We run our own assembly machines and pay for their repairs.
We need a compact air cylinder with a guided clamping tool, to push small parts home at each station.

1. Volume: 1,500 a year. Aim for €95 each, complete with tool, speed adjustment and position signal.
2. Stroke 15 mm. At 6 bar the tool point must push outward with 51 N. It lies 14 mm to one side of the cylinder's axis and at least 35 mm ahead of the body. Supply varies from 1.5 to 10 bar, and the tool may stall at 10 bar.
3. The tool must also carry an upright strip, 6 mm thick, between two wear-resistant faces at least 18 mm high. Payload 0.1 kg.
4. Speed up to 500 mm/s, set separately for each direction, with no outside damper.
5. Under a twist of 0.2 N m the tool may turn no more than 0.3° either way.
6. With the tool home, everything fits in 115 x 42 x 62 mm and weighs under 280 g.
7. Our plate behind the cylinder has four M4 screws on a 16 mm square and a 9 mm centring spigot, 2 mm high. Air ports are M5. Tubes are 4 mm, leave in any direction and run 1 m to our 5/2 valves.
8. A 24 V signal shows the tool home and is gone by 5 mm out. Our spare switches fit a T-slot 5.3 mm wide at the mouth, 6.5 mm inside and 5 mm deep. We splice our cable to a tail of at least 10 mm.
9. Filtered, unoiled air; some metal dust; 10 million cycles without greasing.
10. Fitters change tool, air fittings and switch with hand tools, without opening the cylinder. A refitted tool sits within 0.2 mm of its drawn place.
11. An emergency stop vents the air. The tool must then move by hand.
12. The maker should be a general engineering firm with machining, sheet-metal, moulding and assembly shops, and outside suppliers for castings, profiles, heat treatment, plating and electronics.

---

**A push that is off the axis**

The force sets the bore. A 10 mm piston has 78.5 mm², which gives 47 N at 6 bar and misses the 51 N before any friction. A 12 mm piston has 113 mm² and gives 68 N. A 16 mm one gives 121 N, in a larger body than the job needs. I take 12 mm. At 10 bar it pushes with 113 N, and that is my load case for a stalled tool.

The push acts 14 mm off the axis, so the slide has to carry a moment: 51 N x 14 mm = 0.71 N m in normal work and 113 N x 14 mm = 1.58 N m at 10 bar. The front bearing is a 4 mm long plastic bush in the front cap. The rear one is a slit acetal ring on the piston, 11.96 mm across, which keeps the piston's metal 0.2 mm off the bore. At full stroke their centres are only 11.9 mm apart, so each takes 714 / 11.9 = 60 N. With a friction of 0.08 the two cost about 10 N. The seals take about 5 N more, so 51 N at the tool needs about 66 of the 68 N. That is tight.

The piston rod is 6 mm stainless steel 303. Its most stressed place in bending is at the spanner flats, 5 mm across, where the M3 thread also runs inside. The section modulus there is about 17 mm³, so 1,582 N mm gives 93 MPa, well under the steel's yield of more than 200 MPa. A 4 mm rod would keep only 0.5 mm of wall round the M3 thread.

**Keeping the tool upright**

I could put flats on the piston rod and run it in a shaped bush. With 0.02 mm of play, 3 mm from the axis, the tool would turn 0.02 / 3, or 0.38°, which is too much. Two separate 4 mm guide rods stand at opposite corners of a 16 mm square, 11.3 mm from the axis. The same play there gives 0.1°. The twist of 0.2 N m puts 200 / 22.6 = 8.8 N on each rod, which bends it by about 0.01 mm at full stroke and adds 0.05° at most.

All three rods end in a 6 mm thick yoke, in equal 6 H8 seats that are bored in one setting.

**One corner pattern with three jobs**

The 16 mm square is fixed by the machine's plate. Long tie screws would fill those corners and leave no place for the mounting screws. So I hold the caps with hollow collar screws: M5.5 x 0.5 outside, into the barrel, and tapped M4 inside for the customer's screws. There are four at the rear and two at the front. The other two front corners hold the guide rods' bushes, and the rods run on into the barrel's corner holes.

Barrel and caps are aluminium 6063-T6. The price aim decides how they are made. Milling undercut T-slots into three sides of 1,500 bodies a year is slow work, while an extruded profile brings them with it. Only the faces, spigots and holes are then machined. The barrel is 29 mm long and each cap 10.5 mm, which makes a 50 mm body, 27.5 mm square. Between bore and slot floor the wall is 2.5 mm. At 10 bar it sees 1 MPa x 6 / 2.5 = 2.4 MPa, so the slots and threads set the wall, and the pressure does not.

The yoke is only 6 mm thick and full of holes. I mill it from 6061 flat bar.

**Stopping without a damper**

The slide and its tool weigh about 0.15 kg. With the payload, 0.25 kg at 0.5 m/s carries 0.03 J. Air cushions would need sleeves and two more needles for that little energy. Instead each polyurethane piston seal carries a raised ring that lands on the cap. I allow 0.07 J, and estimate that the ring gives 1 mm under that blow with 6 bar behind it. The sealing lip stands 1.3 mm back and stays clear.

**Air and signal**

Throttles at the machine's valves would have a metre of tube between them and the piston. With a 2.5 mm tube bore that holds 4.9 cm³, against 1.7 cm³ swept by the piston, and the slide would bounce on it. So each M5 port gets its own throttle: a hollow brass bolt with a needle, and round it a moulded swivel socket for 4 mm tube. Supply air folds a lip seal in and passes freely; exhaust has to pass the needle. The bolt clamps on its own washer and leaves the socket 0.3 mm of end play, so the socket still turns when the bolt is tight. The throttles' push-in cartridges, seals and O-rings are bought.

A ring magnet in the piston closes a reed contact in the slot. I estimate 4 mT at the contact at home and at most 1 mT beyond 4 mm of travel. The contact, a lamp and its resistor sit on a narrow board, potted in a nylon housing. The resin also grips 4.4 mm of the cable's sheath.

**The tool**

A C45 steel flange carries an upright plate of O1 tool steel, to one side of the axis. A rib and a pad on the plate leave a 6.5 mm channel for the strip, and only these two are hardened, with their outer faces ground. A long slot goes through the channel's floor. Two dowels locate the flange on the yoke. One dowel and a ledge locate the plate on the flange.

**Assembly and service**

The piston, disc, magnet, guide ring and seals go onto the rod and are held by one M3 nut. Everything is greased and slid into the barrel, and the caps follow. The guide rods enter their bushes next. The yoke's screws are tightened last, with the slide home, so the rods find their own line. A 2 mm key through the rear collar screws holds each guide rod meanwhile. Valves, switch and tool follow.

In service, two M3 screws, reached from the front, free the tool. The valves unscrew with a spanner.

**Check against the brief**

- Volume and price: not costed. The extruded body, headed collar screws and moulded sockets serve the aim. It needs a costing before release.
- Maker: its shops and suppliers cover all but the cold heading of the collar screws. May that be bought in, or must they be turned?
- Push of 51 N at 6 bar: to be tested; on paper about 2 N remain. If it falls short, a longer piston and barrel must spread the bearings. At 1.5 bar, 17 N out and 13 N back still beat 3 N of seal drag: met.
- Stalling at 10 bar: to be tested. The piston rod won't yield at its flats, but fatigue there and its M3 joint on the yoke's 1.4 mm web must still be worked out. At full stroke its two plastic bearings take 1,582 / 11.9 = 133 N each.
- Stroke 15 mm: met. The tool point stands 44.2 mm ahead of the body at home: met.
- Strip: met, 6.5 mm channel and 21.9 mm of common face height. It lies about 21 mm off the axis, so full force belongs at the tool point and not on the strip.
- Speed of 500 mm/s with 0.1 kg: to be tested. The energy is under half of what the buffers allow for. At 10 bar a full 0.07 J blow may leave the lip no clearance; then the buffer must stand taller.
- Turning: not shown. It is about 0.15° with nominal bushes; 0.3° allows 0.05 mm of play to each side, so the pressed bushes' largest bore must be checked against that.
- Size: met, 103.2 x 37.8 x 56.3 mm with the rear socket pointing back and the needles open. Mass: met, about 240 g.
- Mounting, ports and switch slot: met, with M4 on a 16 mm square, a 9 mm recess 2.1 mm deep, M5 ports and a slot of 5.3, 6.5 and 5 mm. Tubes in any direction: missed in a few. The sockets turn all round, but a tube aimed straight at the other valve has to bend aside. The rear socket reaches 9 mm past the body, so it can point backward only if the machine's plate ends below it. The tool plate's top edge guides nothing, so it ends 16.7 mm above the axis and a tube passes about 1.6 mm over it; 4 mm higher, it would stand about 2.4 mm into the tube's way. For the other valve I know no cheap cure and need the buyer's answer: may a tube bend round it, and does your plate end less than 16 mm above the cylinder's axis, or can it be notched there?
- Home signal: to be tested. The tail is about 14 mm: met, though short for a comfortable splice.
- 10 million cycles: to be tested. The piston rod has a wiper, but the guide rods have none against dust. If their bushes wear, the front cap needs wipers there.
- Service: met, with hex keys and an 8 mm spanner. For a new switch the cylinder must come off its plate, because the switch enters from the rear. New seals mean breaking the high-strength locker on the collar screws.
- Refitted tool: to be tested. Dowel and ledge play add up to 0.16 mm at the lowest corner, which leaves 0.04 mm for errors in the places of the holes. One yoke dowel hole 0.01 mm out uses over half of that, so the ledge's 0.03 mm play must shrink.
- Moving by hand when vented: met, against a seal drag of about 3 N. There is no brake, so an upright slide may sink. That stays open: does any station stand upright, and so need a rod lock?

design.py (build123d, millimetres) builds the pieces and their assembly, and ends with product, the parts list, where each made piece names the folder of its shop programs. Its other words: bodies: what moves as one, the first standing still; joins: how the copies of a body hold; joints: a tree, each at 0 in the pose drawn; holds_by: the pair that keeps a setting, or hand, or load; stops: copies that meet at the end of a range; cables: drawn only; order: each copy with the way it comes from, and how far; show: about six seconds of the product at work; stands: false if it is held, hung or bolted down; mounted: what a wall, door or bench holds; set: formed after fitting; part_of: the larger machine; in_place: wound, tied or threaded where it sits; yearly: how many are made in a year; spec: the ratings, loads, sizes and flows of such a product; drives: what moves each axis; tools: tool points with their payload. Part 1 of 2:

FILE: design.py
"""Guided compact air cylinder, 12 mm bore and 15 mm stroke, with two flow valves, a slot switch and a clamping tool."""
import math

from build123d import *


# Slide
BORE = 12
STROKE = 15
OUT = 2.2
AXIS_Z = 25
RUN_PLAY = 0.04  # off each rod, in its bush

# Extruded sections: flat top and bottom, crowned flanks, three switch slots
CAP_SIDE = 27.5
BARREL_SIDE = 27
YOKE_SIDE = 27
CROWN_R = 100
CORNER_R = 1.5
EDGE = 0.2
SLOT_MOUTH = 5.3
SLOT_W = 6.5
SLOT_FLOOR = 8.5  # from the axis
SLOT_LIP = 11.5  # from the axis to where the lips begin to close in at 45 degrees
SLOT_R = 0.4
SLOT_ANGLES = (90, 180, 270)
CORNER_PITCH = 16  # mounting pattern M4 on a 16 mm square
GUIDES = [(-CORNER_PITCH / 2, CORNER_PITCH / 2), (CORNER_PITCH / 2, -CORNER_PITCH / 2)]
TIES = [(CORNER_PITCH / 2, CORNER_PITCH / 2), (-CORNER_PITCH / 2, -CORNER_PITCH / 2)]

# Holes
PITCH = {2.5: 0.45, 3: 0.5, 4: 0.7, 5: 0.8, 5.5: 0.5}  # ISO 261: coarse, and the fine M5.5
CLEAR = {2.5: 2.9, 3: 3.4, 4: 4.5}  # ISO 273 medium
HEAD_SEAT = {2.5: 5, 3: 6, 4: 7.5}  # counterbores for ISO 4762 heads
SCREW_L = 8  # all ISO 4762 screws
POINT = math.tan(math.radians(31))  # height of a 118 degree drill point over its radius
LEAD = 0.3
FLARE = math.tan(math.radians(30))  # slope of the lead-ins for seals and press fits
TAP_LEAD = 0.1  # countersink beyond a thread's major diameter
CORD = 1  # all O-rings
GROOVE_DEPTH = 0.8
GROOVE_W = 1.3

# Barrel
BARREL_L = 29
BORE_LEAD = 0.4  # lead-in for the seals
BARREL_THREAD = 10  # at the ends of the four corner holes, which are also the guide rods' room

# Caps
CAP_L = 10.5
BODY_L = BARREL_L + 2 * CAP_L
SPIGOT_D = BORE - 0.05
SPIGOT_L = 2.1  # its O-ring lies against the cap's joint face
CAP_RING = 10  # bore of the spigots' O-rings
CHAMBER_D = 7  # seat of the rod bush, and air room in both spigots; the buffers land on the face round it
CHAMBER_FLOOR = 4  # rear cap, from its outer face
PORT_M = 5  # air port M5 x 0.8
PORT_FROM_END = 6
PORT_OFFSET = 2  # toward the switch side
PORT_THREAD = 4.8
PORT_DEPTH = 6
WAY_DEPTH = 13  # air ways, from the top face
REAR_WAY_D = 2
FRONT_WAY_D = 1.5
FRONT_WAY_TILT = 20  # it leans past the rod bush
FRONT_WAY_START = 5  # where its axis crosses the top face
CENTRING_D = 9  # rear centring recess 9 H9
CENTRING_DEPTH = 2.1
MOUTH_D = 7.8
MOUTH_L = 0.6
GLAND_D = 9.2
GLAND_L = 2.4
WEB_D = 6.3
BUSH_START = 3.6
ROD_BUSH_L = 4
GUIDE_BUSH_D = 5.5
GUIDE_BUSH_L = 10

# Collar screws: sleeves of class 10.9, tapped right through. An M4 mounting screw may go in 17 deep and take 3 N m;
# or M3 screws pass through the whole body, at the two corners without guide rods
MOUNT_M = 4
COLLAR_M = 5.5  # tightened to 2.5 N m, with high-strength thread locker
COLLAR_D, COLLAR_L = 6.8, 3
COLLAR_SHANK, COLLAR_THREAD = 16, 10
COLLAR_KEY, COLLAR_KEY_L = 4, 2
COLLAR_SEAT_D, COLLAR_SEAT_L = 7, 3.2
COLLAR_PASS_D = 5.7

# Piston: two lip seals back to back, and between them a guide ring over the magnet
PISTON_D = BORE - 0.4
PISTON_FLANGE = 1.2
MAGNET_D, MAGNET_BORE, MAGNET_L = 9, 6, 1.5  # about 4 mT at the reed contact at home, 1 mT at most beyond 4 mm of stroke
PISTON_HUB_D = MAGNET_BORE - 0.1
PISTON_HUB_L = MAGNET_L + 0.1  # the nut clamps the hub, not the magnet
GUIDE_RING_T, GUIDE_RING_L, GUIDE_RING_SLIT = 1, 3, 0.5  # with the bushes it takes the moment of the tool, which works 14 mm off the axis
GUIDE_RING_PLAY = 0.1  # endwise
RING_SEAT_D = BORE - RUN_PLAY - 2 * GUIDE_RING_T
RING_SEAT_L = (GUIDE_RING_L + GUIDE_RING_PLAY - PISTON_HUB_L) / 2  # on piston and disc each
STEM_M = 3
PISTON_BORE = STEM_M + 0.02  # reamed: the stem centres the guide ring
NECK_D = 4.5
NECK_L = 2.2
PISTON_L = PISTON_HUB_L + PISTON_FLANGE + NECK_L

# Seals, polyurethane of 93 Shore A, in their free sizes; greased, the three drag with about 3 N at 1.5 bar and 5 N at 6 bar
SEAL_H = 2.9  # to the top of its buffer, which gives 1 mm under 0.07 J and the thrust of 6 bar
SEAL_HEEL_D, SEAL_BASE_D, SEAL_BASE_H = 11.3, 11.6, 0.5
SEAL_LIP_D, SEAL_EDGE_H = 12.3, 1.2  # the sealing edge: the lip bends into the bore, and the air presses it out
SEAL_LIP_H = 1.4  # 1.6 in the bore, so 1.3 behind the buffer
SEAL_LIP_T = 0.4
SEAL_ROOT_D, SEAL_ROOT_H = 10.7, 0.8
SEAL_BORE, SEAL_HUB_H = NECK_D - 0.1, NECK_L + 0.2  # the hub is stretched on its neck and pinched
BUFFER_D, BUFFER_BORE = 9.8, 7.4  # its top, all of which lands on the spigot
BUFFER_GAPS, BUFFER_GAP_W, BUFFER_GAP_DEPTH = 4, 1, 0.8  # they let the air reach the lip while the buffer lies on a cap
WIPER_LIP_D = 5.7  # both lips of the rod seal
WIPER_WAIST_D, WIPER_NOSE_D = 6.3, 7.6
WIPER_BACK_D, WIPER_H = 9.6, 2.2
WIPER_LIP_T, WIPER_ROOT_H = 0.5, 1.2

# Rods and yoke; stations are x with the slide at home, from the body's front face
ROD_D = 6
ROD_M = 3  # tightened to 1 N m
ROD_THREAD = 7.5
ROD_NOSE_L = 0.4  # a slender lead-in, which leaves the end face broad
ROD_NOSE_D = ROD_D - RUN_PLAY - 2 * ROD_NOSE_L * math.tan(math.radians(20))
ROD_FLATS, ROD_FLATS_L = 5, 3  # behind the pilot
GUIDE_D = 4
GUIDE_L = 34
GUIDE_M = 2.5  # tightened to 0.6 N m
GUIDE_THREAD = 7
GUIDE_HEAD_PROUD = 0.5  # its head is as thick as the piston rod, and stands this far out of the yoke
GUIDE_KEY, GUIDE_KEY_L, GUIDE_KEY_DRILL = 2, 2, 2.1  # socket in the free end: a key holds it through the rear collar screw
YOKE_T = 6
YOKE_GAP = 4.2
YOKE_NOTCH_R = 1.1  # inside corners of its milled notches
YOKE_PILOT = 1.5  # three seats 6 H8 locate the piston rod and the guide rods' heads
YOKE_CENTRE_D, YOKE_CENTRE_DEPTH = 7, 3.1
YOKE_CENTRE_HOLE = 3.2  # ISO 273 fine
YOKE_GUIDE_DEPTH = 2.7
YOKE_KEY_D = 6  # a key or a through screw reaches the collar screws through these
GUIDE_HEAD_L = YOKE_PILOT + GUIDE_HEAD_PROUD
TOOL_CIRCLE = 12  # tool face: two M3 and two 3 H8 on this circle
TOOL_M = 3
DOWEL_D, DOWEL_L = 3, 8  # ISO 8734
DOWEL_PRESS_D = 2.97  # reamed, in the flange
DOWEL_SLIP_D, DOWEL_SLIP_DEPTH = 3.02, 4.5  # reamed, in plate and yoke, where anodising brings it to H8
DOWEL_DRILL_D, DOWEL_DRILL_EXTRA = 2.8, 1  # under a blind dowel hole
TOOL_HOLE = TOOL_CIRCLE / 2 * math.cos(math.radians(45))
TOOL_SCREWS = [(TOOL_HOLE, TOOL_HOLE), (-TOOL_HOLE, -TOOL_HOLE)]
TOOL_DOWELS = [(-TOOL_HOLE, TOOL_HOLE), (TOOL_HOLE, -TOOL_HOLE)]
YOKE_X = -YOKE_GAP - YOKE_T
ROD_X = -YOKE_GAP - YOKE_PILOT
DISC_X = CAP_L + SPIGOT_L + STROKE + SEAL_H
PISTON_X = DISC_X + PISTON_FLANGE
NUT_X = PISTON_X + PISTON_L
NUT_AF, NUT_H = 5.5, 2.4  # ISO 4032 M3, tightened to 0.4 N m
ROD_SHOULDER = DISC_X - ROD_X
STEM_PROUD = 0.8  # beyond the nut
ROD_L = NUT_X + NUT_H + STEM_PROUD - ROD_X
STEM_THREAD = 4.5

# Tool flange
FLANGE_T = 7
FLANGE_H = 25.5
FLANGE_NEAR, FLANGE_FAR = -23, 9
FLANGE_EDGE = 0.5
FLANGE_SINK = 4.3  # depth of its counterbores
PLATE_M = 4
PLATE_Y = -14  # middle of the tool plate, and its screws
PLATE_SCREW_PITCH = 15
PLATE_DOWEL = (PLATE_Y, 0)
PLATE_SCREWS = [(PLATE_Y, PLATE_SCREW_PITCH / 2), (PLATE_Y, -PLATE_SCREW_PITCH / 2)]
LEDGE_W, LEDGE_L, LEDGE_H = 2, 21, 1.5  # the dowel locates the plate, and this ledge behind its plain face clocks it
LEDGE_PLAY = 0.03

# Tool plate: lengths from its rear edge, heights from the rod's axis
PLATE_L = 27
PLATE_T = 7
PLATE_TOP, PLATE_BOTTOM = 16.7, -AXIS_Z  # a tube from the front valve passes over the top
TONGUE_T = 6  # the thinner strip along the top
JAW_T = 13.5  # over pad and rib
JAW_TOP = 14.9
RIB_W, RIB_BOTTOM = 6.5, -12.8
PAD_W, PAD_BOTTOM = 14, -7
CHANNEL_W = PLATE_L - RIB_W - PAD_W
CHANNEL_X = -RIB_W - CHANNEL_W / 2
WINDOW_W, WINDOW_TOP, WINDOW_BOTTOM = 5, 13.6, -17.2
PLATE_BEVEL = 3.5
PLATE_CORNER = 2
PLATE_EDGE = 0.4
ROOT_R = 0.5

# Flow valves: heights from the port's face
SWIVELS = (72, 36)  # front and rear socket, degrees from +x
HEX_TURNS = (0, -20)
BANJO_D, BANJO_H = 9.5, 10.7
SEAM_W, SEAM_H = 0.2, 0.05  # the mould's seam, round body and socket
BANJO_BORE, BANJO_UPPER_BORE = 7, 7.6  # stepped, so that the lower seals pass the inlet without touching
BANJO_STEP_Z, BANJO_STEP_L = 5.1, 0.45
SWIVEL_PLAY = 0.2  # off the bolt
DRAFT = math.tan(math.radians(0.6))
SOCKET_Z, SOCKET_D, SOCKET_L = 6.6, 8.2, 13.5
INLET_D = 2
TUBE_D = 4  # push-in socket for 4 mm tube
TUBE_STOP = 5.5
TUBE_SEAL_AT = 7.6
CARTRIDGE_D, CARTRIDGE_SEAT_D = 6.4, 6.5
SOCKET_LIP_D, SOCKET_LIP_T = 5.7, 0.6  # hot-staked over the cartridge
TUBE_SEAL_L, TUBE_SEAL_T, TUBE_SEAL_LIP_D = 1.5, 0.5, 3.7  # free sizes
CARTRIDGE_AT = TUBE_SEAL_AT + GROOVE_W
CARTRIDGE_L = SOCKET_L - SOCKET_LIP_T - CARTRIDGE_AT
CARTRIDGE_BORE, CARTRIDGE_MOUTH_D, CARTRIDGE_MOUTH_L, CARTRIDGE_FLOOR = 5.7, 5, 1, 0.4
GRIP_AT, GRIP_T, GRIP_RISE, GRIP_BORE, GRIP_TEETH = 0.7, 0.2, 0.6, 3.7, 6
TUBE_BORE = TUBE_D + 0.1
BUTTON_D, BUTTON_T, BUTTON_GAP = 6.8, 0.8, 0.7
BUTTON_SLITS, BUTTON_SLIT_W = 6, 0.7  # between the release sleeve's barbed fingers
STUD_L, STUD_TIP = 3.6, 0.5  # stud M5 x 0.8, tightened to 1 N m
STUD_RELIEF_D, STUD_RELIEF_L = 3.9, 1.2
PORT_SEAL_D, PORT_SEAL_T = 6.8, 0.5
BOLT_D, BOLT_UPPER_D = BANJO_BORE - SWIVEL_PLAY, BANJO_UPPER_BORE - SWIVEL_PLAY
BOLT_GROOVES = ((1.4, 5.5), (8.7, 6.1))  # height and root diameter
BOLT_RINGS = (5.3, 6)  # bores of their O-rings
WAIST_D, WAIST_FROM, WAIST_TO = 5.2, 3.05, 8.2
CHECK_D, CHECK_Z, CHECK_L = 4.5, 4.2, 1.5  # groove of the check seal
BACKING_T = 0.4  # the collar that backs it against the exhaust air
BACKING_Z = CHECK_Z + CHECK_L
CHECK_LIP_D, CHECK_LIP_T = 7.4, 0.4  # free size
CROSS_HOLES = ((3.6, 1), (6.8, 1.2))  # height and diameter, under and over the check seal
BOLT_COLLAR_D, BOLT_COLLAR_Z, HEX_Z = 9.3, 11, 12.3
HEX_AF, HEX_D, BOLT_TOP = 8, 8.8, 15.8
HEX_EDGE = 0.4
RIM_T, RIM_H, RIM_ROLL = 0.5, 0.7, 0.55  # rolled in over the needle, so that it can't be screwed out
RIM_MOUTH_D = 5.3  # until it is rolled, the rim opens to this, as a 19 degree lead-in for the needle's O-ring
SEAT_D, SEAT_Z = 1.5, 5.7  # the air way, and its upper edge
NEEDLE_M, NEEDLE_PITCH = 2.5, 0.35  # ISO metric fine
NEEDLE_CORE_D = round(NEEDLE_M - NEEDLE_PITCH, 2)
NEEDLE_BORE, NEEDLE_BORE_Z = 4.7, 11.7
BOLT_THREAD_TO = 7
NEEDLE_D, NEEDLE_HEAD_D, NEEDLE_TOP = 4.6, 3.2, 16.5
NEEDLE_TURNS, NEEDLE_SPARE_TURNS = 2, 3  # from shut (about 430 mm/s out at 6 bar), and on to fully open
NEEDLE_ROOT_D, NEEDLE_TAPER, NEEDLE_TAPER_L = 1.48, 0.06, 1.15  # the metering cone, radius per mm
NEEDLE_PIN_D = 1.8  # its 45 degree shoulder shuts the seat
NEEDLE_THREAD_FROM, NEEDLE_THREAD_TO = 8.1, 11.8
NEEDLE_RELIEF_D, NEEDLE_LAND_Z, NEEDLE_GROOVE_Z = 2, 12.6, 13
NEEDLE_SLOT_W, NEEDLE_SLOT_DEPTH = 0.6, 0.8
NEEDLE_ROOT_Z = SEAT_Z + NEEDLE_TURNS * NEEDLE_PITCH - (SEAT_D - NEEDLE_ROOT_D) / 2
NEEDLE_TIP_Z = NEEDLE_ROOT_Z - NEEDLE_TAPER_L
NEEDLE_TIP_D = NEEDLE_ROOT_D - 2 * NEEDLE_TAPER * NEEDLE_TAPER_L
NEEDLE_SHOULDER_Z = BOLT_TOP + (NEEDLE_BORE - NEEDLE_D) / 2 * RIM_H / RIM_ROLL - NEEDLE_SPARE_TURNS * NEEDLE_PITCH
NEEDLE_HEAD_Z = NEEDLE_SHOULDER_Z + (NEEDLE_D - NEEDLE_HEAD_D) / 2 * RIM_H / RIM_ROLL
NEEDLE_CONE_Z = NEEDLE_ROOT_Z + (NEEDLE_PIN_D - NEEDLE_ROOT_D) / 2

# Slot switch: lengths from its cable end, heights from its underside
SWITCH_X = 21.2
SWITCH_L, SWITCH_W, SWITCH_H = 26.7, 5, 4.5
SWITCH_WING_W = 6.2
SWITCH_LIFT = 0.4  # its screw holds it this far off the slot's floor, against the lips
SWITCH_WING_H = SLOT_LIP - SLOT_FLOOR - SWITCH_LIFT + (SLOT_W - SWITCH_WING_W) / 2
SWITCH_WALL = 1
SWITCH_ROOM_W, SWITCH_ROOM_R = 3.5, 0.25
SWITCH_ROOM_FROM, SWITCH_ROOM_TO = 0.7, 21.9  # open past both ends of the board, for the resin and the air
SET_M, SET_L, SET_X = 2.5, 5, 24.4  # ISO 4026
SET_KEY, SET_KEY_L, SET_HOLE_D = 1.3, 1.5, 2.7
INSERT_D, INSERT_L = 3.5, 3
LENS_X, LENS_SIDE, LENS_R = 4.1, 3, 0.5
LENS_PLAY = 0.1  # filled with glue
LENS_FOOT_L, LENS_FOOT_W, LENS_FOOT_T = 4.1, 3.2, 0.4
BOSS_D, BOSS_L = 3.6, 2.4
CABLE_D, CABLE_Z = 2.6, 2
CABLE_NOTCH_W = CABLE_D + 0.1  # open to the underside, so that the cable drops in with its board
CABLE_BORE, CORE_D, CORE_LAY = 1.9, 0.8, 0.48  # three cores, this far from the cable's axis
CABLE_R, CABLE_TAIL = 4.5, 7.5
CABLE_TURN, CABLE_DROOP = 80, 16  # degrees
BOARD_L, BOARD_W, BOARD_T = 19, 4.5, 0.8
BOARD_PLAY = 0.15
POTTING_T = 0.5  # under the board
BOARD_X = 2  # where the cable's sheath ends, in the resin
BOARD_TOP = POTTING_T + BOARD_T
WIRE_PAD_X, WIRE_PAD_PITCH = 1.2, 1.1  # on the board
LAMP_X, RESISTOR_X = 2.9, 4.7  # on the board
CHIP_L, CHIP_W, CHIP_H = 1.8, 1, 1  # the room that each of these two takes
REED_X, REED_D, REED_L, REED_SPAN, REED_WIRE = 11, 1.8, 7, 9.4, 0.4  # on the board

UP = (Align.CENTER, Align.CENTER, Align.MIN)
DOWN = (Align.CENTER, Align.CENTER, Align.MAX)


def tap_drill(m):
    return round(m - PITCH[m], 2)


def half_section(*points):
    """A closed (radius, height) outline, to be revolved about z."""
    with BuildSketch(Plane.XZ) as half:
        with BuildLine():
            Polyline(*points, close=True)
        make_face()
    return half.sketch


def underside(*spots):
    """Places on z = 0 for holes that go up into the piece."""
    return Locations(*[Location((x, y, 0), (180, 0, 0)) for x, y in spots])


def topside(z, *spots):
    return Locations(*[(x, y, z) for x, y in spots])


def lead_in(d, size=LEAD):
    Cone(d / 2, d / 2 + size, size, align=DOWN, mode=Mode.SUBTRACT)


def flared_in(d, length=LEAD):
    Cone(d / 2, d / 2 + length * FLARE, length, align=DOWN, mode=Mode.SUBTRACT)


def blind_hole(d, depth):
    Hole(d / 2, depth)
    with Locations((0, 0, -depth)):
        Cone(0, d / 2, d / 2 * POINT, align=DOWN, mode=Mode.SUBTRACT)


def tapped_hole(m, thread, depth=None):
    Hole(m / 2, thread)
    lead_in(m, TAP_LEAD)
    if depth:
        blind_hole(tap_drill(m), depth)


def dowel_hole(d, depth):
    blind_hole(DOWEL_DRILL_D, depth + DOWEL_DRILL_EXTRA)
    Hole(d / 2, depth)
    lead_in(d)


def body_section(side, root_r=SLOT_R):
    """The outline that caps, barrel and yoke share; its y is up."""
    closing = SLOT_LIP + (SLOT_W - SLOT_MOUTH) / 2
    flank = [(SLOT_W / 2, SLOT_FLOOR), (SLOT_W / 2, SLOT_LIP), (SLOT_MOUTH / 2, closing), (SLOT_MOUTH / 2, side)]
    with BuildSketch() as section:
        Rectangle(2 * side, side)
        for way in (1, -1):
            with Locations((way * (side / 2 - CROWN_R), 0)):
                Circle(CROWN_R, mode=Mode.INTERSECT)
        corners = section.vertices().filter_by(lambda v: abs(v.Y) > side / 4)
        fillet(corners, CORNER_R)
        for angle in SLOT_ANGLES:
            Polygon(*flank, *[(-x, y) for x, y in reversed(flank)], align=None, rotation=angle, mode=Mode.SUBTRACT)
        fillet(section.vertices().filter_by(lambda v: math.isclose(min(abs(v.X), abs(v.Y)), SLOT_MOUTH / 2)), SLOT_R)
        fillet(section.vertices().filter_by(lambda v: math.isclose(min(abs(v.X), abs(v.Y)), SLOT_W / 2)), root_r)
    return section.sketch


def cap_blank(port_x):
    """A cap with its outer face on z = 0, its spigot, O-ring groove and port."""
    top = CAP_L + SPIGOT_L
    with BuildPart() as cap:
        extrude(body_section(CAP_SIDE), CAP_L)
        chamfer(cap.faces().sort_by(Axis.Z)[0].edges(), EDGE)
        land, root = CAP_L + GROOVE_W, BORE / 2 - GROOVE_DEPTH
        revolve(half_section((0, CAP_L), (root, CAP_L), (root, land), (SPIGOT_D / 2, land), (SPIGOT_D / 2, top - LEAD), (SPIGOT_D / 2 - LEAD, top), (0, top)), Axis.Z)
        with Locations((0, 0, top)):
            flared_in(CHAMBER_D)
        with Locations(Location((port_x, CAP_SIDE / 2, PORT_FROM_END), (-90, 0, 0))):
            tapped_hole(PORT_M, PORT_THREAD, PORT_DEPTH)
    return cap.part


def collar_seat():
    Hole(COLLAR_PASS_D / 2)
    Hole(COLLAR_SEAT_D / 2, COLLAR_SEAT_L)
    lead_in(COLLAR_SEAT_D)


def make_front_cap():
    with BuildPart() as cap:
        add(cap_blank(-PORT_OFFSET))
        revolve(half_section((0, 0), (MOUTH_D / 2, 0), (MOUTH_D / 2, MOUTH_L), (GLAND_D / 2, MOUTH_L), (GLAND_D / 2, MOUTH_L + GLAND_L),
                             (WEB_D / 2, MOUTH_L + GLAND_L), (WEB_D / 2, BUSH_START), (CHAMBER_D / 2, BUSH_START),
                             (CHAMBER_D / 2, CAP_L + SPIGOT_L), (0, CAP_L + SPIGOT_L)), Axis.Z, mode=Mode.SUBTRACT)
        with underside((0, 0)):
            lead_in(MOUTH_D, EDGE)
        with underside(*TIES):
            collar_seat()
        with underside(*GUIDES):
            Hole(GUIDE_BUSH_D / 2)
            lead_in(GUIDE_BUSH_D)
        with Locations(Location((-PORT_OFFSET, CAP_SIDE / 2, FRONT_WAY_START), (-90 - FRONT_WAY_TILT, 0, 0))):
            Hole(FRONT_WAY_D / 2, WAY_DEPTH)
    return cap.part


def make_rear_cap():
    with BuildPart() as cap:
        add(cap_blank(PORT_OFFSET))
        with Locations((0, 0, CHAMBER_FLOOR)):
            Cylinder(CHAMBER_D / 2, CAP_L, align=UP, mode=Mode.SUBTRACT)
        with underside((0, 0)):
            Hole(CENTRING_D / 2, CENTRING_DEPTH)
            lead_in(CENTRING_D)
        with underside(*TIES, *GUIDES):
            collar_seat()
        with Locations(Location((PORT_OFFSET, CAP_SIDE / 2, PORT_FROM_END), (-90, 0, 0))):
            Hole(REAR_WAY_D / 2, WAY_DEPTH)
    return cap.part


def make_barrel():
    with BuildPart() as barrel:
        extrude(body_section(BARREL_SIDE), BARREL_L)
        Hole(BORE / 2)
        with underside((0, 0)):
            flared_in(BORE, BORE_LEAD)
        with topside(BARREL_L, (0, 0)):
            flared_in(BORE, BORE_LEAD)
        with topside(BARREL_L, *TIES, *GUIDES):
            Hole(tap_drill(COLLAR_M) / 2)
            tapped_hole(COLLAR_M, BARREL_THREAD)
        with underside(*TIES):
            tapped_hole(COLLAR_M, BARREL_THREAD)
        with underside(*GUIDES):
            lead_in(tap_drill(COLLAR_M))
    return barrel.part


def make_collar_screw():
    with BuildPart() as screw:
        Cylinder(COLLAR_D / 2, COLLAR_L, align=UP)
        chamfer(screw.edges().sort_by(Axis.Z)[-1], EDGE)
        Cylinder(COLLAR_M / 2, COLLAR_SHANK, align=DOWN)
        chamfer(screw.edges().sort_by(Axis.Z)[0], LEAD)
        with BuildSketch(Plane.XY.offset(COLLAR_L)):
            RegularPolygon(COLLAR_KEY / 2, 6, major_radius=False)
        extrude(amount=-COLLAR_KEY_L, mode=Mode.SUBTRACT)
        Hole(MOUNT_M / 2)
    return screw.part


def make_piston_rod():
    r, neck = (ROD_D - RUN_PLAY) / 2, ROD_SHOULDER - NECK_L
    with BuildPart() as rod:
        revolve(half_section((0, 0), (ROD_NOSE_D / 2, 0), (r, ROD_NOSE_L), (r, neck), (NECK_D / 2, neck), (NECK_D / 2, ROD_SHOULDER),
                             (STEM_M / 2, ROD_SHOULDER), (STEM_M / 2, ROD_L - LEAD), (STEM_M / 2 - LEAD, ROD_L), (0, ROD_L)), Axis.Z)
        with underside((0, 0)):
            tapped_hole(ROD_M, ROD_THREAD, ROD_THREAD + 3 * PITCH[ROD_M])
        with Locations((0, 0, YOKE_PILOT)), GridLocations(ROD_FLATS + ROD_D, 0, 2, 1):
            Box(ROD_D, ROD_D, ROD_FLATS_L, align=UP, mode=Mode.SUBTRACT)
    return rod.part


def make_guide_rod():
    """z = 0 is the end of the head, on the floor of its seat in the yoke."""
    head, r = (ROD_D - RUN_PLAY) / 2, (GUIDE_D - RUN_PLAY) / 2
    with BuildPart() as rod:
        revolve(half_section((0, 0), (ROD_NOSE_D / 2, 0), (head, ROD_NOSE_L), (head, GUIDE_HEAD_L), (r, GUIDE_HEAD_L),
                             (r, GUIDE_L - LEAD), (r - LEAD, GUIDE_L), (0, GUIDE_L)), Axis.Z)
        with underside((0, 0)):
            tapped_hole(GUIDE_M, GUIDE_THREAD, GUIDE_THREAD + 3 * PITCH[GUIDE_M])
        with topside(GUIDE_L, (0, 0)):
            blind_hole(GUIDE_KEY_DRILL, GUIDE_KEY_L + 1)
            lead_in(GUIDE_KEY_DRILL)
        with BuildSketch(Plane.XY.offset(GUIDE_L)):
            RegularPolygon(GUIDE_KEY / 2, 6, major_radius=False)
        extrude(amount=-GUIDE_KEY_L, mode=Mode.SUBTRACT)
    return rod.part


def make_piston():
    """z = 0 is the end of the magnet's hub; the O-ring in it stops the air that passes the nut's thread."""
    seat = STEM_M + 2 * GROOVE_DEPTH
    with BuildPart() as piston:
        Cylinder(PISTON_HUB_D / 2, PISTON_HUB_L, align=UP)
        with Locations((0, 0, PISTON_HUB_L)):
            Cylinder(RING_SEAT_D / 2, RING_SEAT_L, align=UP)
            Cylinder(NECK_D / 2, PISTON_FLANGE + NECK_L, align=UP)
        with Locations((0, 0, PISTON_HUB_L + RING_SEAT_L)):
            Cylinder(PISTON_D / 2, PISTON_FLANGE - RING_SEAT_L, align=UP)
        ends = piston.edges().filter_by(GeomType.CIRCLE).sort_by(Axis.Z)
        chamfer([ends[0], ends[-1]], EDGE / 2)
        with underside((0, 0)):
            CounterBoreHole(PISTON_BORE / 2, seat / 2, GROOVE_W)
            flared_in(seat)
    return piston.part


def make_piston_disc():
    """z = 0 is the face that carries the seal."""
    with BuildPart() as disc:
        Cylinder(PISTON_D / 2, PISTON_FLANGE - RING_SEAT_L, align=UP)
        Cylinder(RING_SEAT_D / 2, PISTON_FLANGE, align=UP)
        Hole(PISTON_BORE / 2)
    return disc.part


def seal_back():
    """The piston seal's outside, from its heel over the sealing edge to the end of its lip."""
    return [(SEAL_HEEL_D / 2, 0), (SEAL_BASE_D / 2, SEAL_BASE_H), (SEAL_LIP_D / 2, SEAL_EDGE_H), (SEAL_LIP_D / 2 - EDGE / 2, SEAL_LIP_H)]


def make_piston_seal():
    """A cup seal whose raised ring is the buffer at the end of the stroke."""
    outer, inner = BUFFER_D / 2, BUFFER_BORE / 2
    with BuildPart() as seal:
        revolve(half_section((SEAL_BORE / 2, 0), *seal_back(), (SEAL_LIP_D / 2 - SEAL_LIP_T, SEAL_LIP_H), (SEAL_ROOT_D / 2, SEAL_ROOT_H),
                             (outer + EDGE / 2, SEAL_ROOT_H), (outer, SEAL_H), (inner, SEAL_H), (inner - EDGE, SEAL_HUB_H), (SEAL_BORE / 2, SEAL_HUB_H)), Axis.Z)
        with BuildSketch(Plane.XY.offset(SEAL_H)):
            with PolarLocations((outer + inner) / 2, BUFFER_GAPS):
                Rectangle(2 * (outer - inner), BUFFER_GAP_W)
        extrude(amount=-BUFFER_GAP_DEPTH, mode=Mode.SUBTRACT)
    return seal.part


def wiper_back():
    """The rod seal's outside, from its nose to the end of its outer lip."""
    return [(WIPER_NOSE_D / 2, -MOUTH_L), (WIPER_NOSE_D / 2, 0), (WIPER_BACK_D / 2 - EDGE, 0), (WIPER_BACK_D / 2, WIPER_H)]


def make_rod_seal():
    """Wiper lip toward the yoke, sealing lip toward the piston; z = 0 is its heel in the groove."""
    lip, waist, back = WIPER_LIP_D / 2, WIPER_WAIST_D / 2, WIPER_BACK_D / 2
    with BuildPart() as seal:
        revolve(half_section((lip, -MOUTH_L), *wiper_back(), (back - WIPER_LIP_T, WIPER_H), (back - WIPER_LIP_T - LEAD, WIPER_ROOT_H),
                             (waist + WIPER_LIP_T, WIPER_ROOT_H), (lip + WIPER_LIP_T, WIPER_H), (lip, WIPER_H), (waist, WIPER_ROOT_H), (waist, 0)), Axis.Z)
    return seal.part


def make_yoke():
    with BuildPart() as yoke:
        extrude(body_section(YOKE_SIDE, YOKE_NOTCH_R), YOKE_T)
        chamfer(yoke.faces().filter_by(Axis.Z).edges(), EDGE)
        with underside((0, 0)):
            CounterBoreHole(YOKE_CENTRE_HOLE / 2, YOKE_CENTRE_D / 2, YOKE_CENTRE_DEPTH)
            lead_in(YOKE_CENTRE_D)
        with underside(*GUIDES):
            CounterBoreHole(CLEAR[GUIDE_M] / 2, HEAD_SEAT[GUIDE_M] / 2, YOKE_GUIDE_DEPTH)
            lead_in(HEAD_SEAT[GUIDE_M])
        with underside(*TIES):
            Hole(YOKE_KEY_D / 2)
            lead_in(YOKE_KEY_D)
        with underside(*TOOL_SCREWS):
            tapped_hole(TOOL_M, YOKE_T)
        with underside(*TOOL_DOWELS):
            Hole(DOWEL_SLIP_D / 2)
            lead_in(DOWEL_SLIP_D)
        with topside(YOKE_T, (0, 0), *GUIDES):
            Hole(ROD_D / 2, YOKE_PILOT)
            lead_in(ROD_D)
        with topside(YOKE_T, *TIES):
            lead_in(YOKE_KEY_D)
    return yoke.part


def flange_outline():
    with BuildSketch() as outline:
        with Locations(((FLANGE_NEAR + FLANGE_FAR) / 2, 0)):
            Rectangle(FLANGE_FAR - FLANGE_NEAR, FLANGE_H)
        chamfer(outline.vertices(), FLANGE_EDGE)
    return outline.sketch


def ledge_outline():
    with BuildSketch() as outline:
        with Locations((PLATE_Y + PLATE_T / 2 + LEDGE_PLAY + LEDGE_W / 2, 0)):
            Rectangle(LEDGE_W, LEDGE_L)
    return outline.sketch


def make_tool_flange():
    """z = 0 is the face that carries the tool plate."""
    with BuildPart() as flange:
        extrude(flange_outline(), FLANGE_T)
        chamfer(flange.faces().filter_by(Axis.Z).edges(), EDGE)
        extrude(ledge_outline(), -LEDGE_H)
        chamfer(flange.edges().group_by(Axis.Z)[0], LEAD)
        with underside(*TOOL_SCREWS):
            CounterBoreHole(CLEAR[TOOL_M] / 2, HEAD_SEAT[TOOL_M] / 2, FLANGE_SINK)
            lead_in(HEAD_SEAT[TOOL_M])
        with topside(FLANGE_T, *PLATE_SCREWS):
            CounterBoreHole(CLEAR[PLATE_M] / 2, HEAD_SEAT[PLATE_M] / 2, FLANGE_SINK)
            lead_in(HEAD_SEAT[PLATE_M])
        with topside(FLANGE_T, *TOOL_DOWELS):
            Hole(DOWEL_PRESS_D / 2)
            lead_in(DOWEL_PRESS_D)
        with underside(PLATE_DOWEL):
            dowel_hole(DOWEL_PRESS_D, DOWEL_L / 2)
    return flange.part


def plate_outline():
    return [(0, PLATE_TOP), (0, PLATE_BOTTOM), (PLATE_CORNER - PLATE_L, PLATE_BOTTOM), (-PLATE_L, PLATE_BOTTOM + PLATE_BEVEL), (-PLATE_L, PLATE_TOP)]


def step_cutter(x0, x1, y0, y1, floor):
    """The room over a milled step, with the cutter's radius at its roots."""
    with BuildPart() as room:
        with Locations(((x0 + x1) / 2, (y0 + y1) / 2, floor)):
            Box(x1 - x0, y1 - y0, JAW_T, align=UP)
        fillet(room.edges().group_by(Axis.Z)[0], ROOT_R)
    return room.part


def make_tool_plate():
    """x = 0 is the edge on the flange, z = 0 the plain far face."""
    tip, rear, top, bottom = -PLATE_L - 2, 2, PLATE_TOP + 2, PLATE_BOTTOM - 2
    with BuildPart() as plate:
        with BuildSketch():
            Polygon(*reversed(plate_outline()), align=None)
        extrude(amount=JAW_T)
        add(step_cutter(tip, rear, JAW_TOP, top, TONGUE_T), mode=Mode.SUBTRACT)
        add(step_cutter(-RIB_W - CHANNEL_W, -RIB_W, bottom, top, PLATE_T), mode=Mode.SUBTRACT)
        add(step_cutter(tip, CHANNEL_X, bottom, PAD_BOTTOM, PLATE_T), mode=Mode.SUBTRACT)
        add(step_cutter(tip, rear, bottom, RIB_BOTTOM, PLATE_T), mode=Mode.SUBTRACT)
        chamfer(plate.edges().group_by(Axis.Z)[-1], PLATE_EDGE)
        chamfer(plate.edges().group_by(Axis.Z)[0], EDGE)
        with BuildSketch(Plane.YZ):
            Polygon((PLATE_BOTTOM, PLATE_T - PLATE_BEVEL), (PLATE_BOTTOM + PLATE_BEVEL, PLATE_T), (PLATE_BOTTOM, PLATE_T), align=None)
        extrude(amount=-PLATE_L, mode=Mode.SUBTRACT)
        with BuildSketch():
            with Locations((CHANNEL_X, (WINDOW_TOP + WINDOW_BOTTOM) / 2)):
                SlotOverall(WINDOW_TOP - WINDOW_BOTTOM, WINDOW_W, rotation=90)
        extrude(amount=PLATE_T, mode=Mode.SUBTRACT)
        with Locations(*[Location((0, z, PLATE_T / 2), (0, 90, 0)) for _, z in PLATE_SCREWS]):
            tapped_hole(PLATE_M, -CHANNEL_X)
        with Locations(Location((0, PLATE_DOWEL[1], PLATE_T / 2), (0, 90, 0))):
            dowel_hole(DOWEL_SLIP_D, DOWEL_SLIP_DEPTH)
    return plate.part


def bolt_body():
    """The hollow bolt without the rim on its head."""
    r, relief = BOLT_D / 2, PORT_SEAL_T - STUD_RELIEF_L
    with BuildPart() as bolt:
        revolve(half_section((0, -STUD_L), (PORT_M / 2 - STUD_TIP, -STUD_L), (PORT_M / 2, STUD_TIP - STUD_L), (PORT_M / 2, relief), (STUD_RELIEF_D / 2, relief),
                             (STUD_RELIEF_D / 2, PORT_SEAL_T), (r, PORT_SEAL_T), (r, WAIST_TO), (BOLT_UPPER_D / 2, WAIST_TO),
                             (BOLT_UPPER_D / 2, BOLT_COLLAR_Z), (BOLT_COLLAR_D / 2, BOLT_COLLAR_Z),
                             (BOLT_COLLAR_D / 2, HEX_Z - (BOLT_COLLAR_D - HEX_D) / 2), (HEX_D / 2, HEX_Z),
                             (HEX_D / 2, BOLT_TOP - HEX_EDGE), (HEX_D / 2 - 2 * HEX_EDGE, BOLT_TOP), (0, BOLT_TOP)), Axis.Z)
        grooves = [(root / 2, z, z + GROOVE_W) for z, root in BOLT_GROOVES]
        waist = [(WAIST_D / 2, WAIST_FROM, BACKING_Z), (WAIST_D / 2, BACKING_Z + BACKING_T, WAIST_TO), (CHECK_D / 2, CHECK_Z, BACKING_Z)]
        for floor, z0, z1 in grooves + waist:
            revolve(half_section((floor, z0), (BANJO_D, z0), (BANJO_D, z1), (floor, z1)), Axis.Z, mode=Mode.SUBTRACT)
        with BuildSketch(Plane.XY.offset(HEX_Z)):
            Circle(HEX_D)
            RegularPolygon(HEX_AF / 2, 6, major_radius=False, rotation=30, mode=Mode.SUBTRACT)
        extrude(amount=BOLT_TOP - HEX_Z, mode=Mode.SUBTRACT)
        with Locations((0, 0, BOLT_TOP)):
            Hole(NEEDLE_BORE / 2, BOLT_TOP - NEEDLE_BORE_Z)
            Hole(NEEDLE_M / 2, BOLT_TOP - BOLT_THREAD_TO)
            blind_hole(NEEDLE_CORE_D, BOLT_TOP - SEAT_Z - (NEEDLE_CORE_D - SEAT_D) / 2 * POINT)
            Hole(SEAT_D / 2)
        for z, d in CROSS_HOLES:
            with Locations(Location((0, 0, z), (90, 0, 0))):
                Hole(d / 2)
    return bolt.part


def valve_bolt_blank():
    """The bolt as it takes the needle: its rim stands open, and holds as much brass as once it is rolled."""
    r, outer, mouth = NEEDLE_BORE / 2, NEEDLE_BORE / 2 + RIM_T, RIM_MOUTH_D / 2
    height = round(RIM_T * RIM_H * (2 * r + RIM_T - RIM_ROLL) / (outer ** 2 - (r ** 2 + r * mouth + mouth ** 2) / 3), 2)
    with BuildPart() as bolt:
        add(bolt_body())
        revolve(half_section((r, BOLT_TOP), (outer, BOLT_TOP), (outer, BOLT_TOP + height), (mouth, BOLT_TOP + height)), Axis.Z)
    return bolt.part


def make_valve_bolt():
    r = NEEDLE_BORE / 2
    with BuildPart() as bolt:
        add(bolt_body())
        revolve(half_section((r, BOLT_TOP), (r + RIM_T, BOLT_TOP), (r + RIM_T - RIM_ROLL, BOLT_TOP + RIM_H), (r - RIM_ROLL, BOLT_TOP + RIM_H)), Axis.Z)
    return bolt.part


def make_needle():
    r, root = NEEDLE_D / 2, NEEDLE_BORE / 2 - GROOVE_DEPTH
    with BuildPart() as needle:
        revolve(half_section((0, NEEDLE_TIP_Z), (NEEDLE_TIP_D / 2, NEEDLE_TIP_Z), (NEEDLE_ROOT_D / 2, NEEDLE_ROOT_Z), (NEEDLE_PIN_D / 2, NEEDLE_CONE_Z),
                             (NEEDLE_PIN_D / 2, NEEDLE_THREAD_FROM), (NEEDLE_M / 2 - EDGE, NEEDLE_THREAD_FROM),
                             (NEEDLE_M / 2, NEEDLE_THREAD_FROM + EDGE), (NEEDLE_M / 2, NEEDLE_THREAD_TO),
                             (NEEDLE_RELIEF_D / 2, NEEDLE_THREAD_TO), (NEEDLE_RELIEF_D / 2, NEEDLE_LAND_Z), (r, NEEDLE_LAND_Z), (r, NEEDLE_GROOVE_Z),
                             (root, NEEDLE_GROOVE_Z), (root, NEEDLE_GROOVE_Z + GROOVE_W), (r, NEEDLE_GROOVE_Z + GROOVE_W), (r, NEEDLE_SHOULDER_Z),
                             (NEEDLE_HEAD_D / 2, NEEDLE_HEAD_Z), (NEEDLE_HEAD_D / 2, NEEDLE_TOP), (0, NEEDLE_TOP)), Axis.Z)
        with Locations((0, 0, NEEDLE_TOP)):
            Box(2 * NEEDLE_D, NEEDLE_SLOT_W, NEEDLE_SLOT_DEPTH, align=DOWN, mode=Mode.SUBTRACT)
    return needle.part


SOCKET = Location((0, 0, SOCKET_Z), (0, 90, 0))


def socket_room(length):
    """Inlet, tube stop, seal seat and cartridge seat, along z from the banjo's axis."""
    tube, seat = TUBE_BORE / 2, TUBE_D / 2 + GROOVE_DEPTH
    with BuildPart() as room:
        revolve(half_section((0, 0), (INLET_D / 2, 0), (INLET_D / 2, TUBE_STOP), (tube, TUBE_STOP), (tube, TUBE_SEAL_AT), (seat, TUBE_SEAL_AT),
                             (seat, CARTRIDGE_AT), (CARTRIDGE_SEAT_D / 2, CARTRIDGE_AT), (CARTRIDGE_SEAT_D / 2, length), (0, length)), Axis.Z)
    return room.part


def banjo_bore():
    """Drafted both ways from its step."""
    r, upper, step, edge = BANJO_BORE / 2, BANJO_UPPER_BORE / 2, BANJO_STEP_Z + BANJO_STEP_L, BANJO_H - LEAD
    top = upper + (edge - step) * DRAFT
    return half_section((0, 0), (r + BANJO_STEP_Z * DRAFT, 0), (r, BANJO_STEP_Z), (upper, step), (top, edge), (top + EDGE, BANJO_H), (0, BANJO_H))


def banjo_body(length):
    """The banjo with an open socket of that length; it is drafted both ways from the socket's axis."""
    r = BANJO_D / 2
    with BuildPart() as banjo:
        revolve(half_section((0, 0), (r - SOCKET_Z * DRAFT, 0), (r, SOCKET_Z), (r - (BANJO_H - SOCKET_Z) * DRAFT, BANJO_H), (0, BANJO_H)), Axis.Z)
        fillet(banjo.edges().sort_by(Axis.Z)[0], LEAD)
        with Locations(SOCKET):
            Cylinder(SOCKET_D / 2, length, align=UP)
        fillet(banjo.edges().sort_by(Axis.X)[-1], EDGE)
        with BuildSketch(Plane.XY.offset(SOCKET_Z)):
            Circle(r + SEAM_H)
            Rectangle(SOCKET_L - LEAD, SOCKET_D + 2 * SEAM_H, align=(Align.MIN, Align.CENTER))
        extrude(amount=SEAM_W / 2, both=True)
        revolve(banjo_bore(), Axis.Z, mode=Mode.SUBTRACT)
        with Locations(SOCKET):
            add(socket_room(length), mode=Mode.SUBTRACT)
    return banjo.part


def make_banjo():
    with BuildPart() as banjo:
        add(banjo_body(SOCKET_L))
        with BuildSketch(Plane(SOCKET).offset(SOCKET_L)):
            Circle(CARTRIDGE_SEAT_D / 2)
            Circle(SOCKET_LIP_D / 2, mode=Mode.SUBTRACT)
        extrude(amount=-SOCKET_LIP_T)
    return banjo.part


def lens_outline(play=0):
    with BuildSketch() as outline:
        RectangleRounded(LENS_SIDE - 2 * play, LENS_SIDE - 2 * play, LENS_R - play)
    return outline.sketch


def switch_room():
    """All that is open to the housing's underside: the board's pocket, the room over it for lamp and reed contact, and the cable's notch."""
    with BuildPart() as room:
        with Locations((SWITCH_ROOM_FROM, 0, 0)):
            Box(SWITCH_ROOM_TO - SWITCH_ROOM_FROM, SWITCH_ROOM_W, SWITCH_H - SWITCH_WALL, align=(Align.MIN, Align.CENTER, Align.MIN))
        fillet(room.edges().group_by(Axis.Z)[-1].filter_by(lambda e: e.center().X > BOARD_X), SWITCH_ROOM_R)
        with Locations((BOARD_X + BOARD_L / 2, 0, 0)):
            Box(BOARD_L + 2 * BOARD_PLAY, BOARD_W + 2 * BOARD_PLAY, BOARD_TOP, align=UP)
        extrude(arch(CABLE_NOTCH_W), BOSS_L + SWITCH_ROOM_FROM)
    return room.part


def arch(width):
    """Round over the cable and straight down to the underside, at the end of the boss."""
    with BuildSketch(Plane.YZ.offset(-BOSS_L)) as outline:
        Rectangle(width, CABLE_Z, align=(Align.CENTER, Align.MIN))
        with Locations((0, CABLE_Z)):
            Circle(width / 2)
    return outline.sketch


def make_switch_housing():
    flank = [(SWITCH_WING_W / 2, 0), (SWITCH_WING_W / 2, SWITCH_WING_H), (SWITCH_W / 2, SWITCH_WING_H + (SWITCH_WING_W - SWITCH_W) / 2), (SWITCH_W / 2, SWITCH_H)]
    with BuildPart() as housing:
        with BuildSketch(Plane.YZ):
            Polygon(*flank, *[(-y, z) for y, z in reversed(flank)], align=None)
        extrude(amount=SWITCH_L)
        fillet(housing.edges().group_by(Axis.Z)[-1], EDGE)
        extrude(arch(BOSS_D), BOSS_L)
        add(switch_room(), mode=Mode.SUBTRACT)
        extrude(Pos(LENS_X, 0, SWITCH_H) * lens_outline(), -SWITCH_WALL, mode=Mode.SUBTRACT)
        with underside((SET_X, 0)):
            CounterBoreHole(SET_HOLE_D / 2, INSERT_D / 2, INSERT_L)
        with topside(SWITCH_H, (SET_X, 0)):
            lead_in(SET_HOLE_D)
    return housing.part


def make_switch_lens():
    """z = 0 is the shoulder that lies under the housing's roof."""
    with BuildPart() as lens:
        extrude(lens_outline(LENS_PLAY), SWITCH_WALL)
        Box(LENS_FOOT_L, LENS_FOOT_W, LENS_FOOT_T, align=DOWN)
    return lens.part


def make_switch_board():
    with BuildPart() as board:
        Box(BOARD_L, BOARD_W, BOARD_T, align=(Align.MIN, Align.CENTER, Align.MIN))
    return board.part


# Bought parts
def make_cap_screw(m, length):
    head, key = {2.5: (4.5, 2), 3: (5.5, 2.5), 4: (7, 3)}[m]
    with BuildPart() as screw:
        Cylinder(head / 2, m, align=UP)
        chamfer(screw.edges().sort_by(Axis.Z)[-1], 0.1 * m)
        Cylinder(m / 2, length, align=DOWN)
        chamfer(screw.edges().sort_by(Axis.Z)[0], 0.12 * m)
        with BuildSketch(Plane.XY.offset(m)):
            RegularPolygon(key / 2, 6, major_radius=False)
        extrude(amount=-0.55 * m, mode=Mode.SUBTRACT)
    return screw.part


def make_set_screw():
    with BuildPart() as screw:
        Cylinder(SET_M / 2, SET_L, align=DOWN)
        chamfer(screw.edges().sort_by(Axis.Z)[0], 0.12 * SET_M)
        with BuildSketch():
            RegularPolygon(SET_KEY / 2, 6, major_radius=False)
        extrude(amount=-SET_KEY_L, mode=Mode.SUBTRACT)
    return screw.part


def make_nut():
    with BuildPart() as nut:
        Cylinder(NUT_AF * 0.6, NUT_H, align=UP)
        chamfer(nut.edges().filter_by(GeomType.CIRCLE), NUT_AF * 0.1)
        with BuildSketch():
            RegularPolygon(NUT_AF / 2, 6, major_radius=False)
        extrude(amount=NUT_H, mode=Mode.INTERSECT)
        Hole(STEM_M / 2)
    return nut.part


def make_ring(d, bore, length):
    with BuildPart() as ring:
        Cylinder(d / 2, length, align=UP)
        Hole(bore / 2)
    return ring.part


def make_o_ring(bore):
    with BuildPart() as ring:
        Torus((bore + CORD) / 2, CORD / 2)
    return ring.part


def make_dowel():
    with BuildPart() as dowel:
        Cylinder(DOWEL_D / 2, DOWEL_L, align=UP)
        chamfer(dowel.edges().filter_by(GeomType.CIRCLE), LEAD)
    return dowel.part


def make_wrapped_bush(bore, d, length):
    with BuildPart() as bush:
        Cylinder(d / 2, length, align=UP)
        chamfer(bush.edges().filter_by(GeomType.CIRCLE), EDGE)
        Hole(bore / 2)
        chamfer(bush.edges().filter_by(GeomType.CIRCLE).group_by(SortBy.RADIUS)[0], 0.15)
        with Locations((0, -d / 2, 0)):
            Box(0.15, d, length, align=UP, mode=Mode.SUBTRACT)  # the joint
    return bush.part


def make_plain_bush(bore, d, length):
    with BuildPart() as bush:
        Cylinder(d / 2, length, align=UP)
        chamfer(bush.edges().filter_by(GeomType.CIRCLE), EDGE / 2)
        Hole(bore / 2)
    return bush.part

def make_guide_ring():
    """Slit, so that warmth can't swell it tight in the bore."""
    with BuildPart() as ring:
        Cylinder(RING_SEAT_D / 2 + GUIDE_RING_T, GUIDE_RING_L)
        chamfer(ring.edges().filter_by(GeomType.CIRCLE), EDGE / 2)
        Hole(RING_SEAT_D / 2)
        with Locations((0, BORE / 2, 0)):
            Box(GUIDE_RING_SLIT, BORE / 2, BORE / 2, rotation=(0, 30, 0), mode=Mode.SUBTRACT)
    return ring.part


def make_check_seal():
    """Its lip opens toward the port: supply air folds it in, exhaust air presses it out."""
    hub, lip, t = (CHECK_D - EDGE) / 2, CHECK_LIP_D / 2, CHECK_LIP_T
    with BuildPart() as seal:
        revolve(half_section((hub, 0), (hub + t, 0), (hub + t + EDGE, CHECK_L / 2), (lip - t, 0), (lip, EDGE), (lip - t - EDGE, CHECK_L), (hub, CHECK_L)), Axis.Z)
    return seal.part


def make_tube_seal():
    """The cartridge pinches its rim against the banjo; its lip lies on the tube. z = 0 is its middle."""
    back, half = TUBE_D / 2 + GROOVE_DEPTH + EDGE / 2, TUBE_SEAL_L / 2
    rim, lip = back - TUBE_SEAL_T, TUBE_SEAL_LIP_D / 2
    with BuildPart() as seal:
        revolve(half_section((rim, -half), (back, -half), (back, half), (rim, half), (lip, -LEAD), (lip + EDGE, -LEAD - EDGE), (rim, 0)), Axis.Z)
    return seal.part


def make_cartridge_sleeve():
    with BuildPart() as sleeve:
        Cylinder(CARTRIDGE_D / 2, CARTRIDGE_L, align=UP)
        chamfer(sleeve.edges().sort_by(Axis.Z)[0], EDGE)
        with Locations((0, 0, CARTRIDGE_L)):
            CounterBoreHole(TUBE_BORE / 2, CARTRIDGE_MOUTH_D / 2, CARTRIDGE_MOUTH_L)
        with Locations((0, 0, CARTRIDGE_FLOOR)):
            Cylinder(CARTRIDGE_BORE / 2, CARTRIDGE_L - CARTRIDGE_MOUTH_L - CARTRIDGE_FLOOR, align=UP, mode=Mode.SUBTRACT)
    return sleeve.part


def make_grip_ring():
    r, teeth, rim = CARTRIDGE_BORE / 2, GRIP_BORE / 2, GRIP_AT + GRIP_RISE
    with BuildPart() as ring:
        revolve(half_section((teeth, GRIP_AT), (r - LEAD, rim), (r, rim), (r, rim + GRIP_T), (r - LEAD, rim + GRIP_T), (teeth, GRIP_AT + GRIP_T)), Axis.Z)
        with PolarLocations(teeth, GRIP_TEETH):
            Box(r - teeth, LEAD, CARTRIDGE_L, align=UP, mode=Mode.SUBTRACT)
    return ring.part


def make_release_sleeve():
    r, barb, bore = CARTRIDGE_MOUTH_D / 2 - 0.05, CARTRIDGE_BORE / 2 - 0.05, TUBE_BORE / 2
    nose, catch, neck = GRIP_AT + GRIP_RISE, CARTRIDGE_L - CARTRIDGE_MOUTH_L, CARTRIDGE_L + SOCKET_LIP_T + BUTTON_GAP
    with BuildPart() as sleeve:
        revolve(half_section((bore, nose), (bore + EDGE, nose), (barb, catch - LEAD), (barb, catch), (r, catch), (r, neck), (BUTTON_D / 2, neck),
                             (BUTTON_D / 2, neck + BUTTON_T), (bore + LEAD, neck + BUTTON_T), (bore, neck + BUTTON_T - LEAD)), Axis.Z)
        with PolarLocations(barb, BUTTON_SLITS):
            Box(barb, BUTTON_SLIT_W, neck - EDGE, align=UP, mode=Mode.SUBTRACT)
    return sleeve.part


def make_reed():
    """Glass capsule with its two leads bent down to the board, which is z = 0."""
    with BuildPart() as reed:
        with Locations(Location((0, 0, REED_D / 2), (0, 90, 0))):
            Cylinder(REED_D / 2, REED_L)
            fillet(reed.edges().filter_by(GeomType.CIRCLE), REED_D / 3)
            Cylinder(REED_WIRE / 2, REED_SPAN)
        with GridLocations(REED_SPAN, 0, 2, 1):
            Box(REED_WIRE, 2 * REED_WIRE, REED_D / 2 + REED_WIRE, align=UP)
    return reed.part


def make_potting():
    """It fills the housing round board, parts and cable; it is clear, so the lamp shines through to the lens."""
    with BuildPart() as potting:
        add(switch_room())
        with Locations((BOARD_X, 0, POTTING_T)):
            add(make_switch_board(), mode=Mode.SUBTRACT)
        with Locations((BOARD_X + REED_X, 0, BOARD_TOP)):
            add(make_reed(), mode=Mode.SUBTRACT)
        with Locations(*[(BOARD_X + x, 0, BOARD_TOP) for x in (LAMP_X, RESISTOR_X)]):
            Box(CHIP_W, CHIP_L, CHIP_H, align=UP, mode=Mode.SUBTRACT)
        with Locations((LENS_X, 0, SWITCH_H - SWITCH_WALL)):
            add(make_switch_lens(), mode=Mode.SUBTRACT)
        with Locations(Location((BOARD_X, 0, CABLE_Z), (0, -90, 0))):
            Cylinder(CABLE_D / 2, BOARD_X + BOSS_L, align=UP, mode=Mode.SUBTRACT)
    return potting.part


def make_cable_sheath():
    """Its origin is on the cable's axis at the housing's end; it bends toward +z."""
    turn = math.radians(CABLE_TURN)
    with BuildPart() as sheath:
        with BuildLine(Plane.XZ) as path:
            Line((BOARD_X, 0), (-BOSS_L, 0))
            CenterArc((-BOSS_L, CABLE_R), CABLE_R, -90, -CABLE_TURN)
            PolarLine((-BOSS_L - CABLE_R * math.sin(turn), CABLE_R * (1 - math.cos(turn))), CABLE_TAIL, 180 - CABLE_TURN)
        with BuildSketch(Plane.YZ.offset(BOARD_X)):
            Circle(CABLE_D / 2)
            Circle(CABLE_BORE / 2, mode=Mode.SUBTRACT)
        sweep(path=path.line)
    return sheath.part


def fixed(x, y=0, z=0, way=1):
    """A place beside the cylinder's axis; the piece's z points along way * x, its y up."""
    return Plane((x, y, AXIS_Z + z), x_dir=(0, way, 0), z_dir=(way, 0, 0)).location


def sliding(x, y=0, z=0, way=1):
    return fixed(x - OUT, y, z, way)


def facing(x, y):
    """A place at the axis' height; the piece's z points to -y."""
    return Plane((x, y, AXIS_Z), x_dir=(1, 0, 0), z_dir=(0, -1, 0)).location


FLANGE_X = YOKE_X - FLANGE_T
PORTS = [Pos(x, -PORT_OFFSET, AXIS_Z + CAP_SIDE / 2) for x in (PORT_FROM_END, BODY_L - PORT_FROM_END)]
BOLTS = [port * Rot(0, 0, turn) for port, turn in zip(PORTS, HEX_TURNS)]
BANJOS = [port * Rot(0, 0, turn) for port, turn in zip(PORTS, SWIVELS)]
CARTRIDGES = [banjo * SOCKET * Pos(0, 0, CARTRIDGE_AT) for banjo in BANJOS]
SWITCH = facing(SWITCH_X, -SLOT_FLOOR - SWITCH_LIFT)
CABLE = SWITCH * Pos(0, 0, CABLE_Z) * Rot(CABLE_DROOP, 0, 0)
RING_X = CAP_L + GROOVE_W / 2

if __name__ == "__main__":
    collar_screw, piston_seal, guide_rod = make_collar_screw(), make_piston_seal(), make_guide_rod()
    valve_bolt, needle, banjo = make_valve_bolt(), make_needle(), make_banjo()
    screw_m2_5, screw_m3, screw_m4 = (make_cap_screw(m, SCREW_L) for m in (GUIDE_M, TOOL_M, PLATE_M))
    cap_ring, small_ring, lower_ring, upper_ring = (make_o_ring(bore) for bore in (CAP_RING, STEM_M, *BOLT_RINGS))
    guide_bush, dowel = make_wrapped_bush(GUIDE_D, GUIDE_BUSH_D, GUIDE_BUSH_L), make_dowel()
    port_seal, check_seal, tube_seal = make_ring(PORT_SEAL_D, PORT_M, PORT_SEAL_T), make_check_seal(), make_tube_seal()
    cartridge_sleeve, grip_ring, release_sleeve = make_cartridge_sleeve(), make_grip_ring(), make_release_sleeve()
    assembly = Compound(children=[
        fixed(CAP_L) * make_barrel(),  # Barrel-1
        fixed(0) * make_front_cap(),  # Front cap-1
        fixed(BODY_L, way=-1) * make_rear_cap(),  # Rear cap-1
        *[fixed(COLLAR_SEAT_L, y, z, -1) * collar_screw for y, z in TIES],  # Collar screw
        *[fixed(BODY_L - COLLAR_SEAT_L, y, z) * collar_screw for y, z in TIES + GUIDES],  # Collar screw
        *[fixed(x) * cap_ring for x in (RING_X, BODY_L - RING_X)],  # Cap O-ring
        fixed(MOUTH_L) * make_rod_seal(),  # Rod seal and wiper-1
        fixed(BUSH_START) * make_plain_bush(ROD_D, CHAMBER_D, ROD_BUSH_L),  # Rod bush-1
        *[fixed(CAP_L - GUIDE_BUSH_L, y, z) * guide_bush for y, z in GUIDES],  # Guide bush
        sliding(ROD_X) * make_piston_rod(),  # Piston rod-1
        sliding(PISTON_X) * make_piston(),  # Piston-1
        sliding(NUT_X - NECK_L - PISTON_FLANGE - MAGNET_L) * make_ring(MAGNET_D, MAGNET_BORE, MAGNET_L),  # Magnet-1
        sliding(PISTON_X + GROOVE_W / 2) * small_ring,  # Piston O-ring-1
        sliding(PISTON_X + PISTON_HUB_L / 2) * make_guide_ring(),  # Piston guide ring-1
        sliding(DISC_X) * make_piston_disc(),  # Piston disc-1
        sliding(DISC_X, way=-1) * piston_seal,  # Piston seal and buffer-1
        sliding(NUT_X - NECK_L) * piston_seal,  # Piston seal and buffer-2
        sliding(NUT_X) * make_nut(),  # Piston nut-1
        sliding(YOKE_X) * make_yoke(),  # Yoke-1
        sliding(YOKE_X + YOKE_CENTRE_DEPTH, way=-1) * screw_m3,  # Rod screw-1
        *[sliding(ROD_X, y, z) * guide_rod for y, z in GUIDES],  # Guide rod
        *[sliding(YOKE_X + YOKE_GUIDE_DEPTH, y, z, -1) * screw_m2_5 for y, z in GUIDES],  # Guide screw
        sliding(FLANGE_X) * make_tool_flange(),  # Tool flange-1
        *[sliding(YOKE_X - DOWEL_L / 2, y, z) * dowel for y, z in TOOL_DOWELS],  # Dowel
        sliding(FLANGE_X - DOWEL_L / 2, *PLATE_DOWEL) * dowel,  # Dowel-3
        *[sliding(FLANGE_X + FLANGE_SINK, y, z, -1) * screw_m3 for y, z in TOOL_SCREWS],  # Flange screw
        facing(FLANGE_X - OUT, PLATE_Y + PLATE_T / 2) * make_tool_plate(),  # Tool plate-1
        *[sliding(YOKE_X - FLANGE_SINK, y, z) * screw_m4 for y, z in PLATE_SCREWS],  # Plate screw
        *[place * valve_bolt for place in BOLTS],  # Valve bolt
        *[place * port_seal for place in BOLTS],  # Port seal
        *[place * Pos(0, 0, BOLT_GROOVES[0][0] + GROOVE_W / 2) * lower_ring for place in BOLTS],  # Lower swivel O-ring
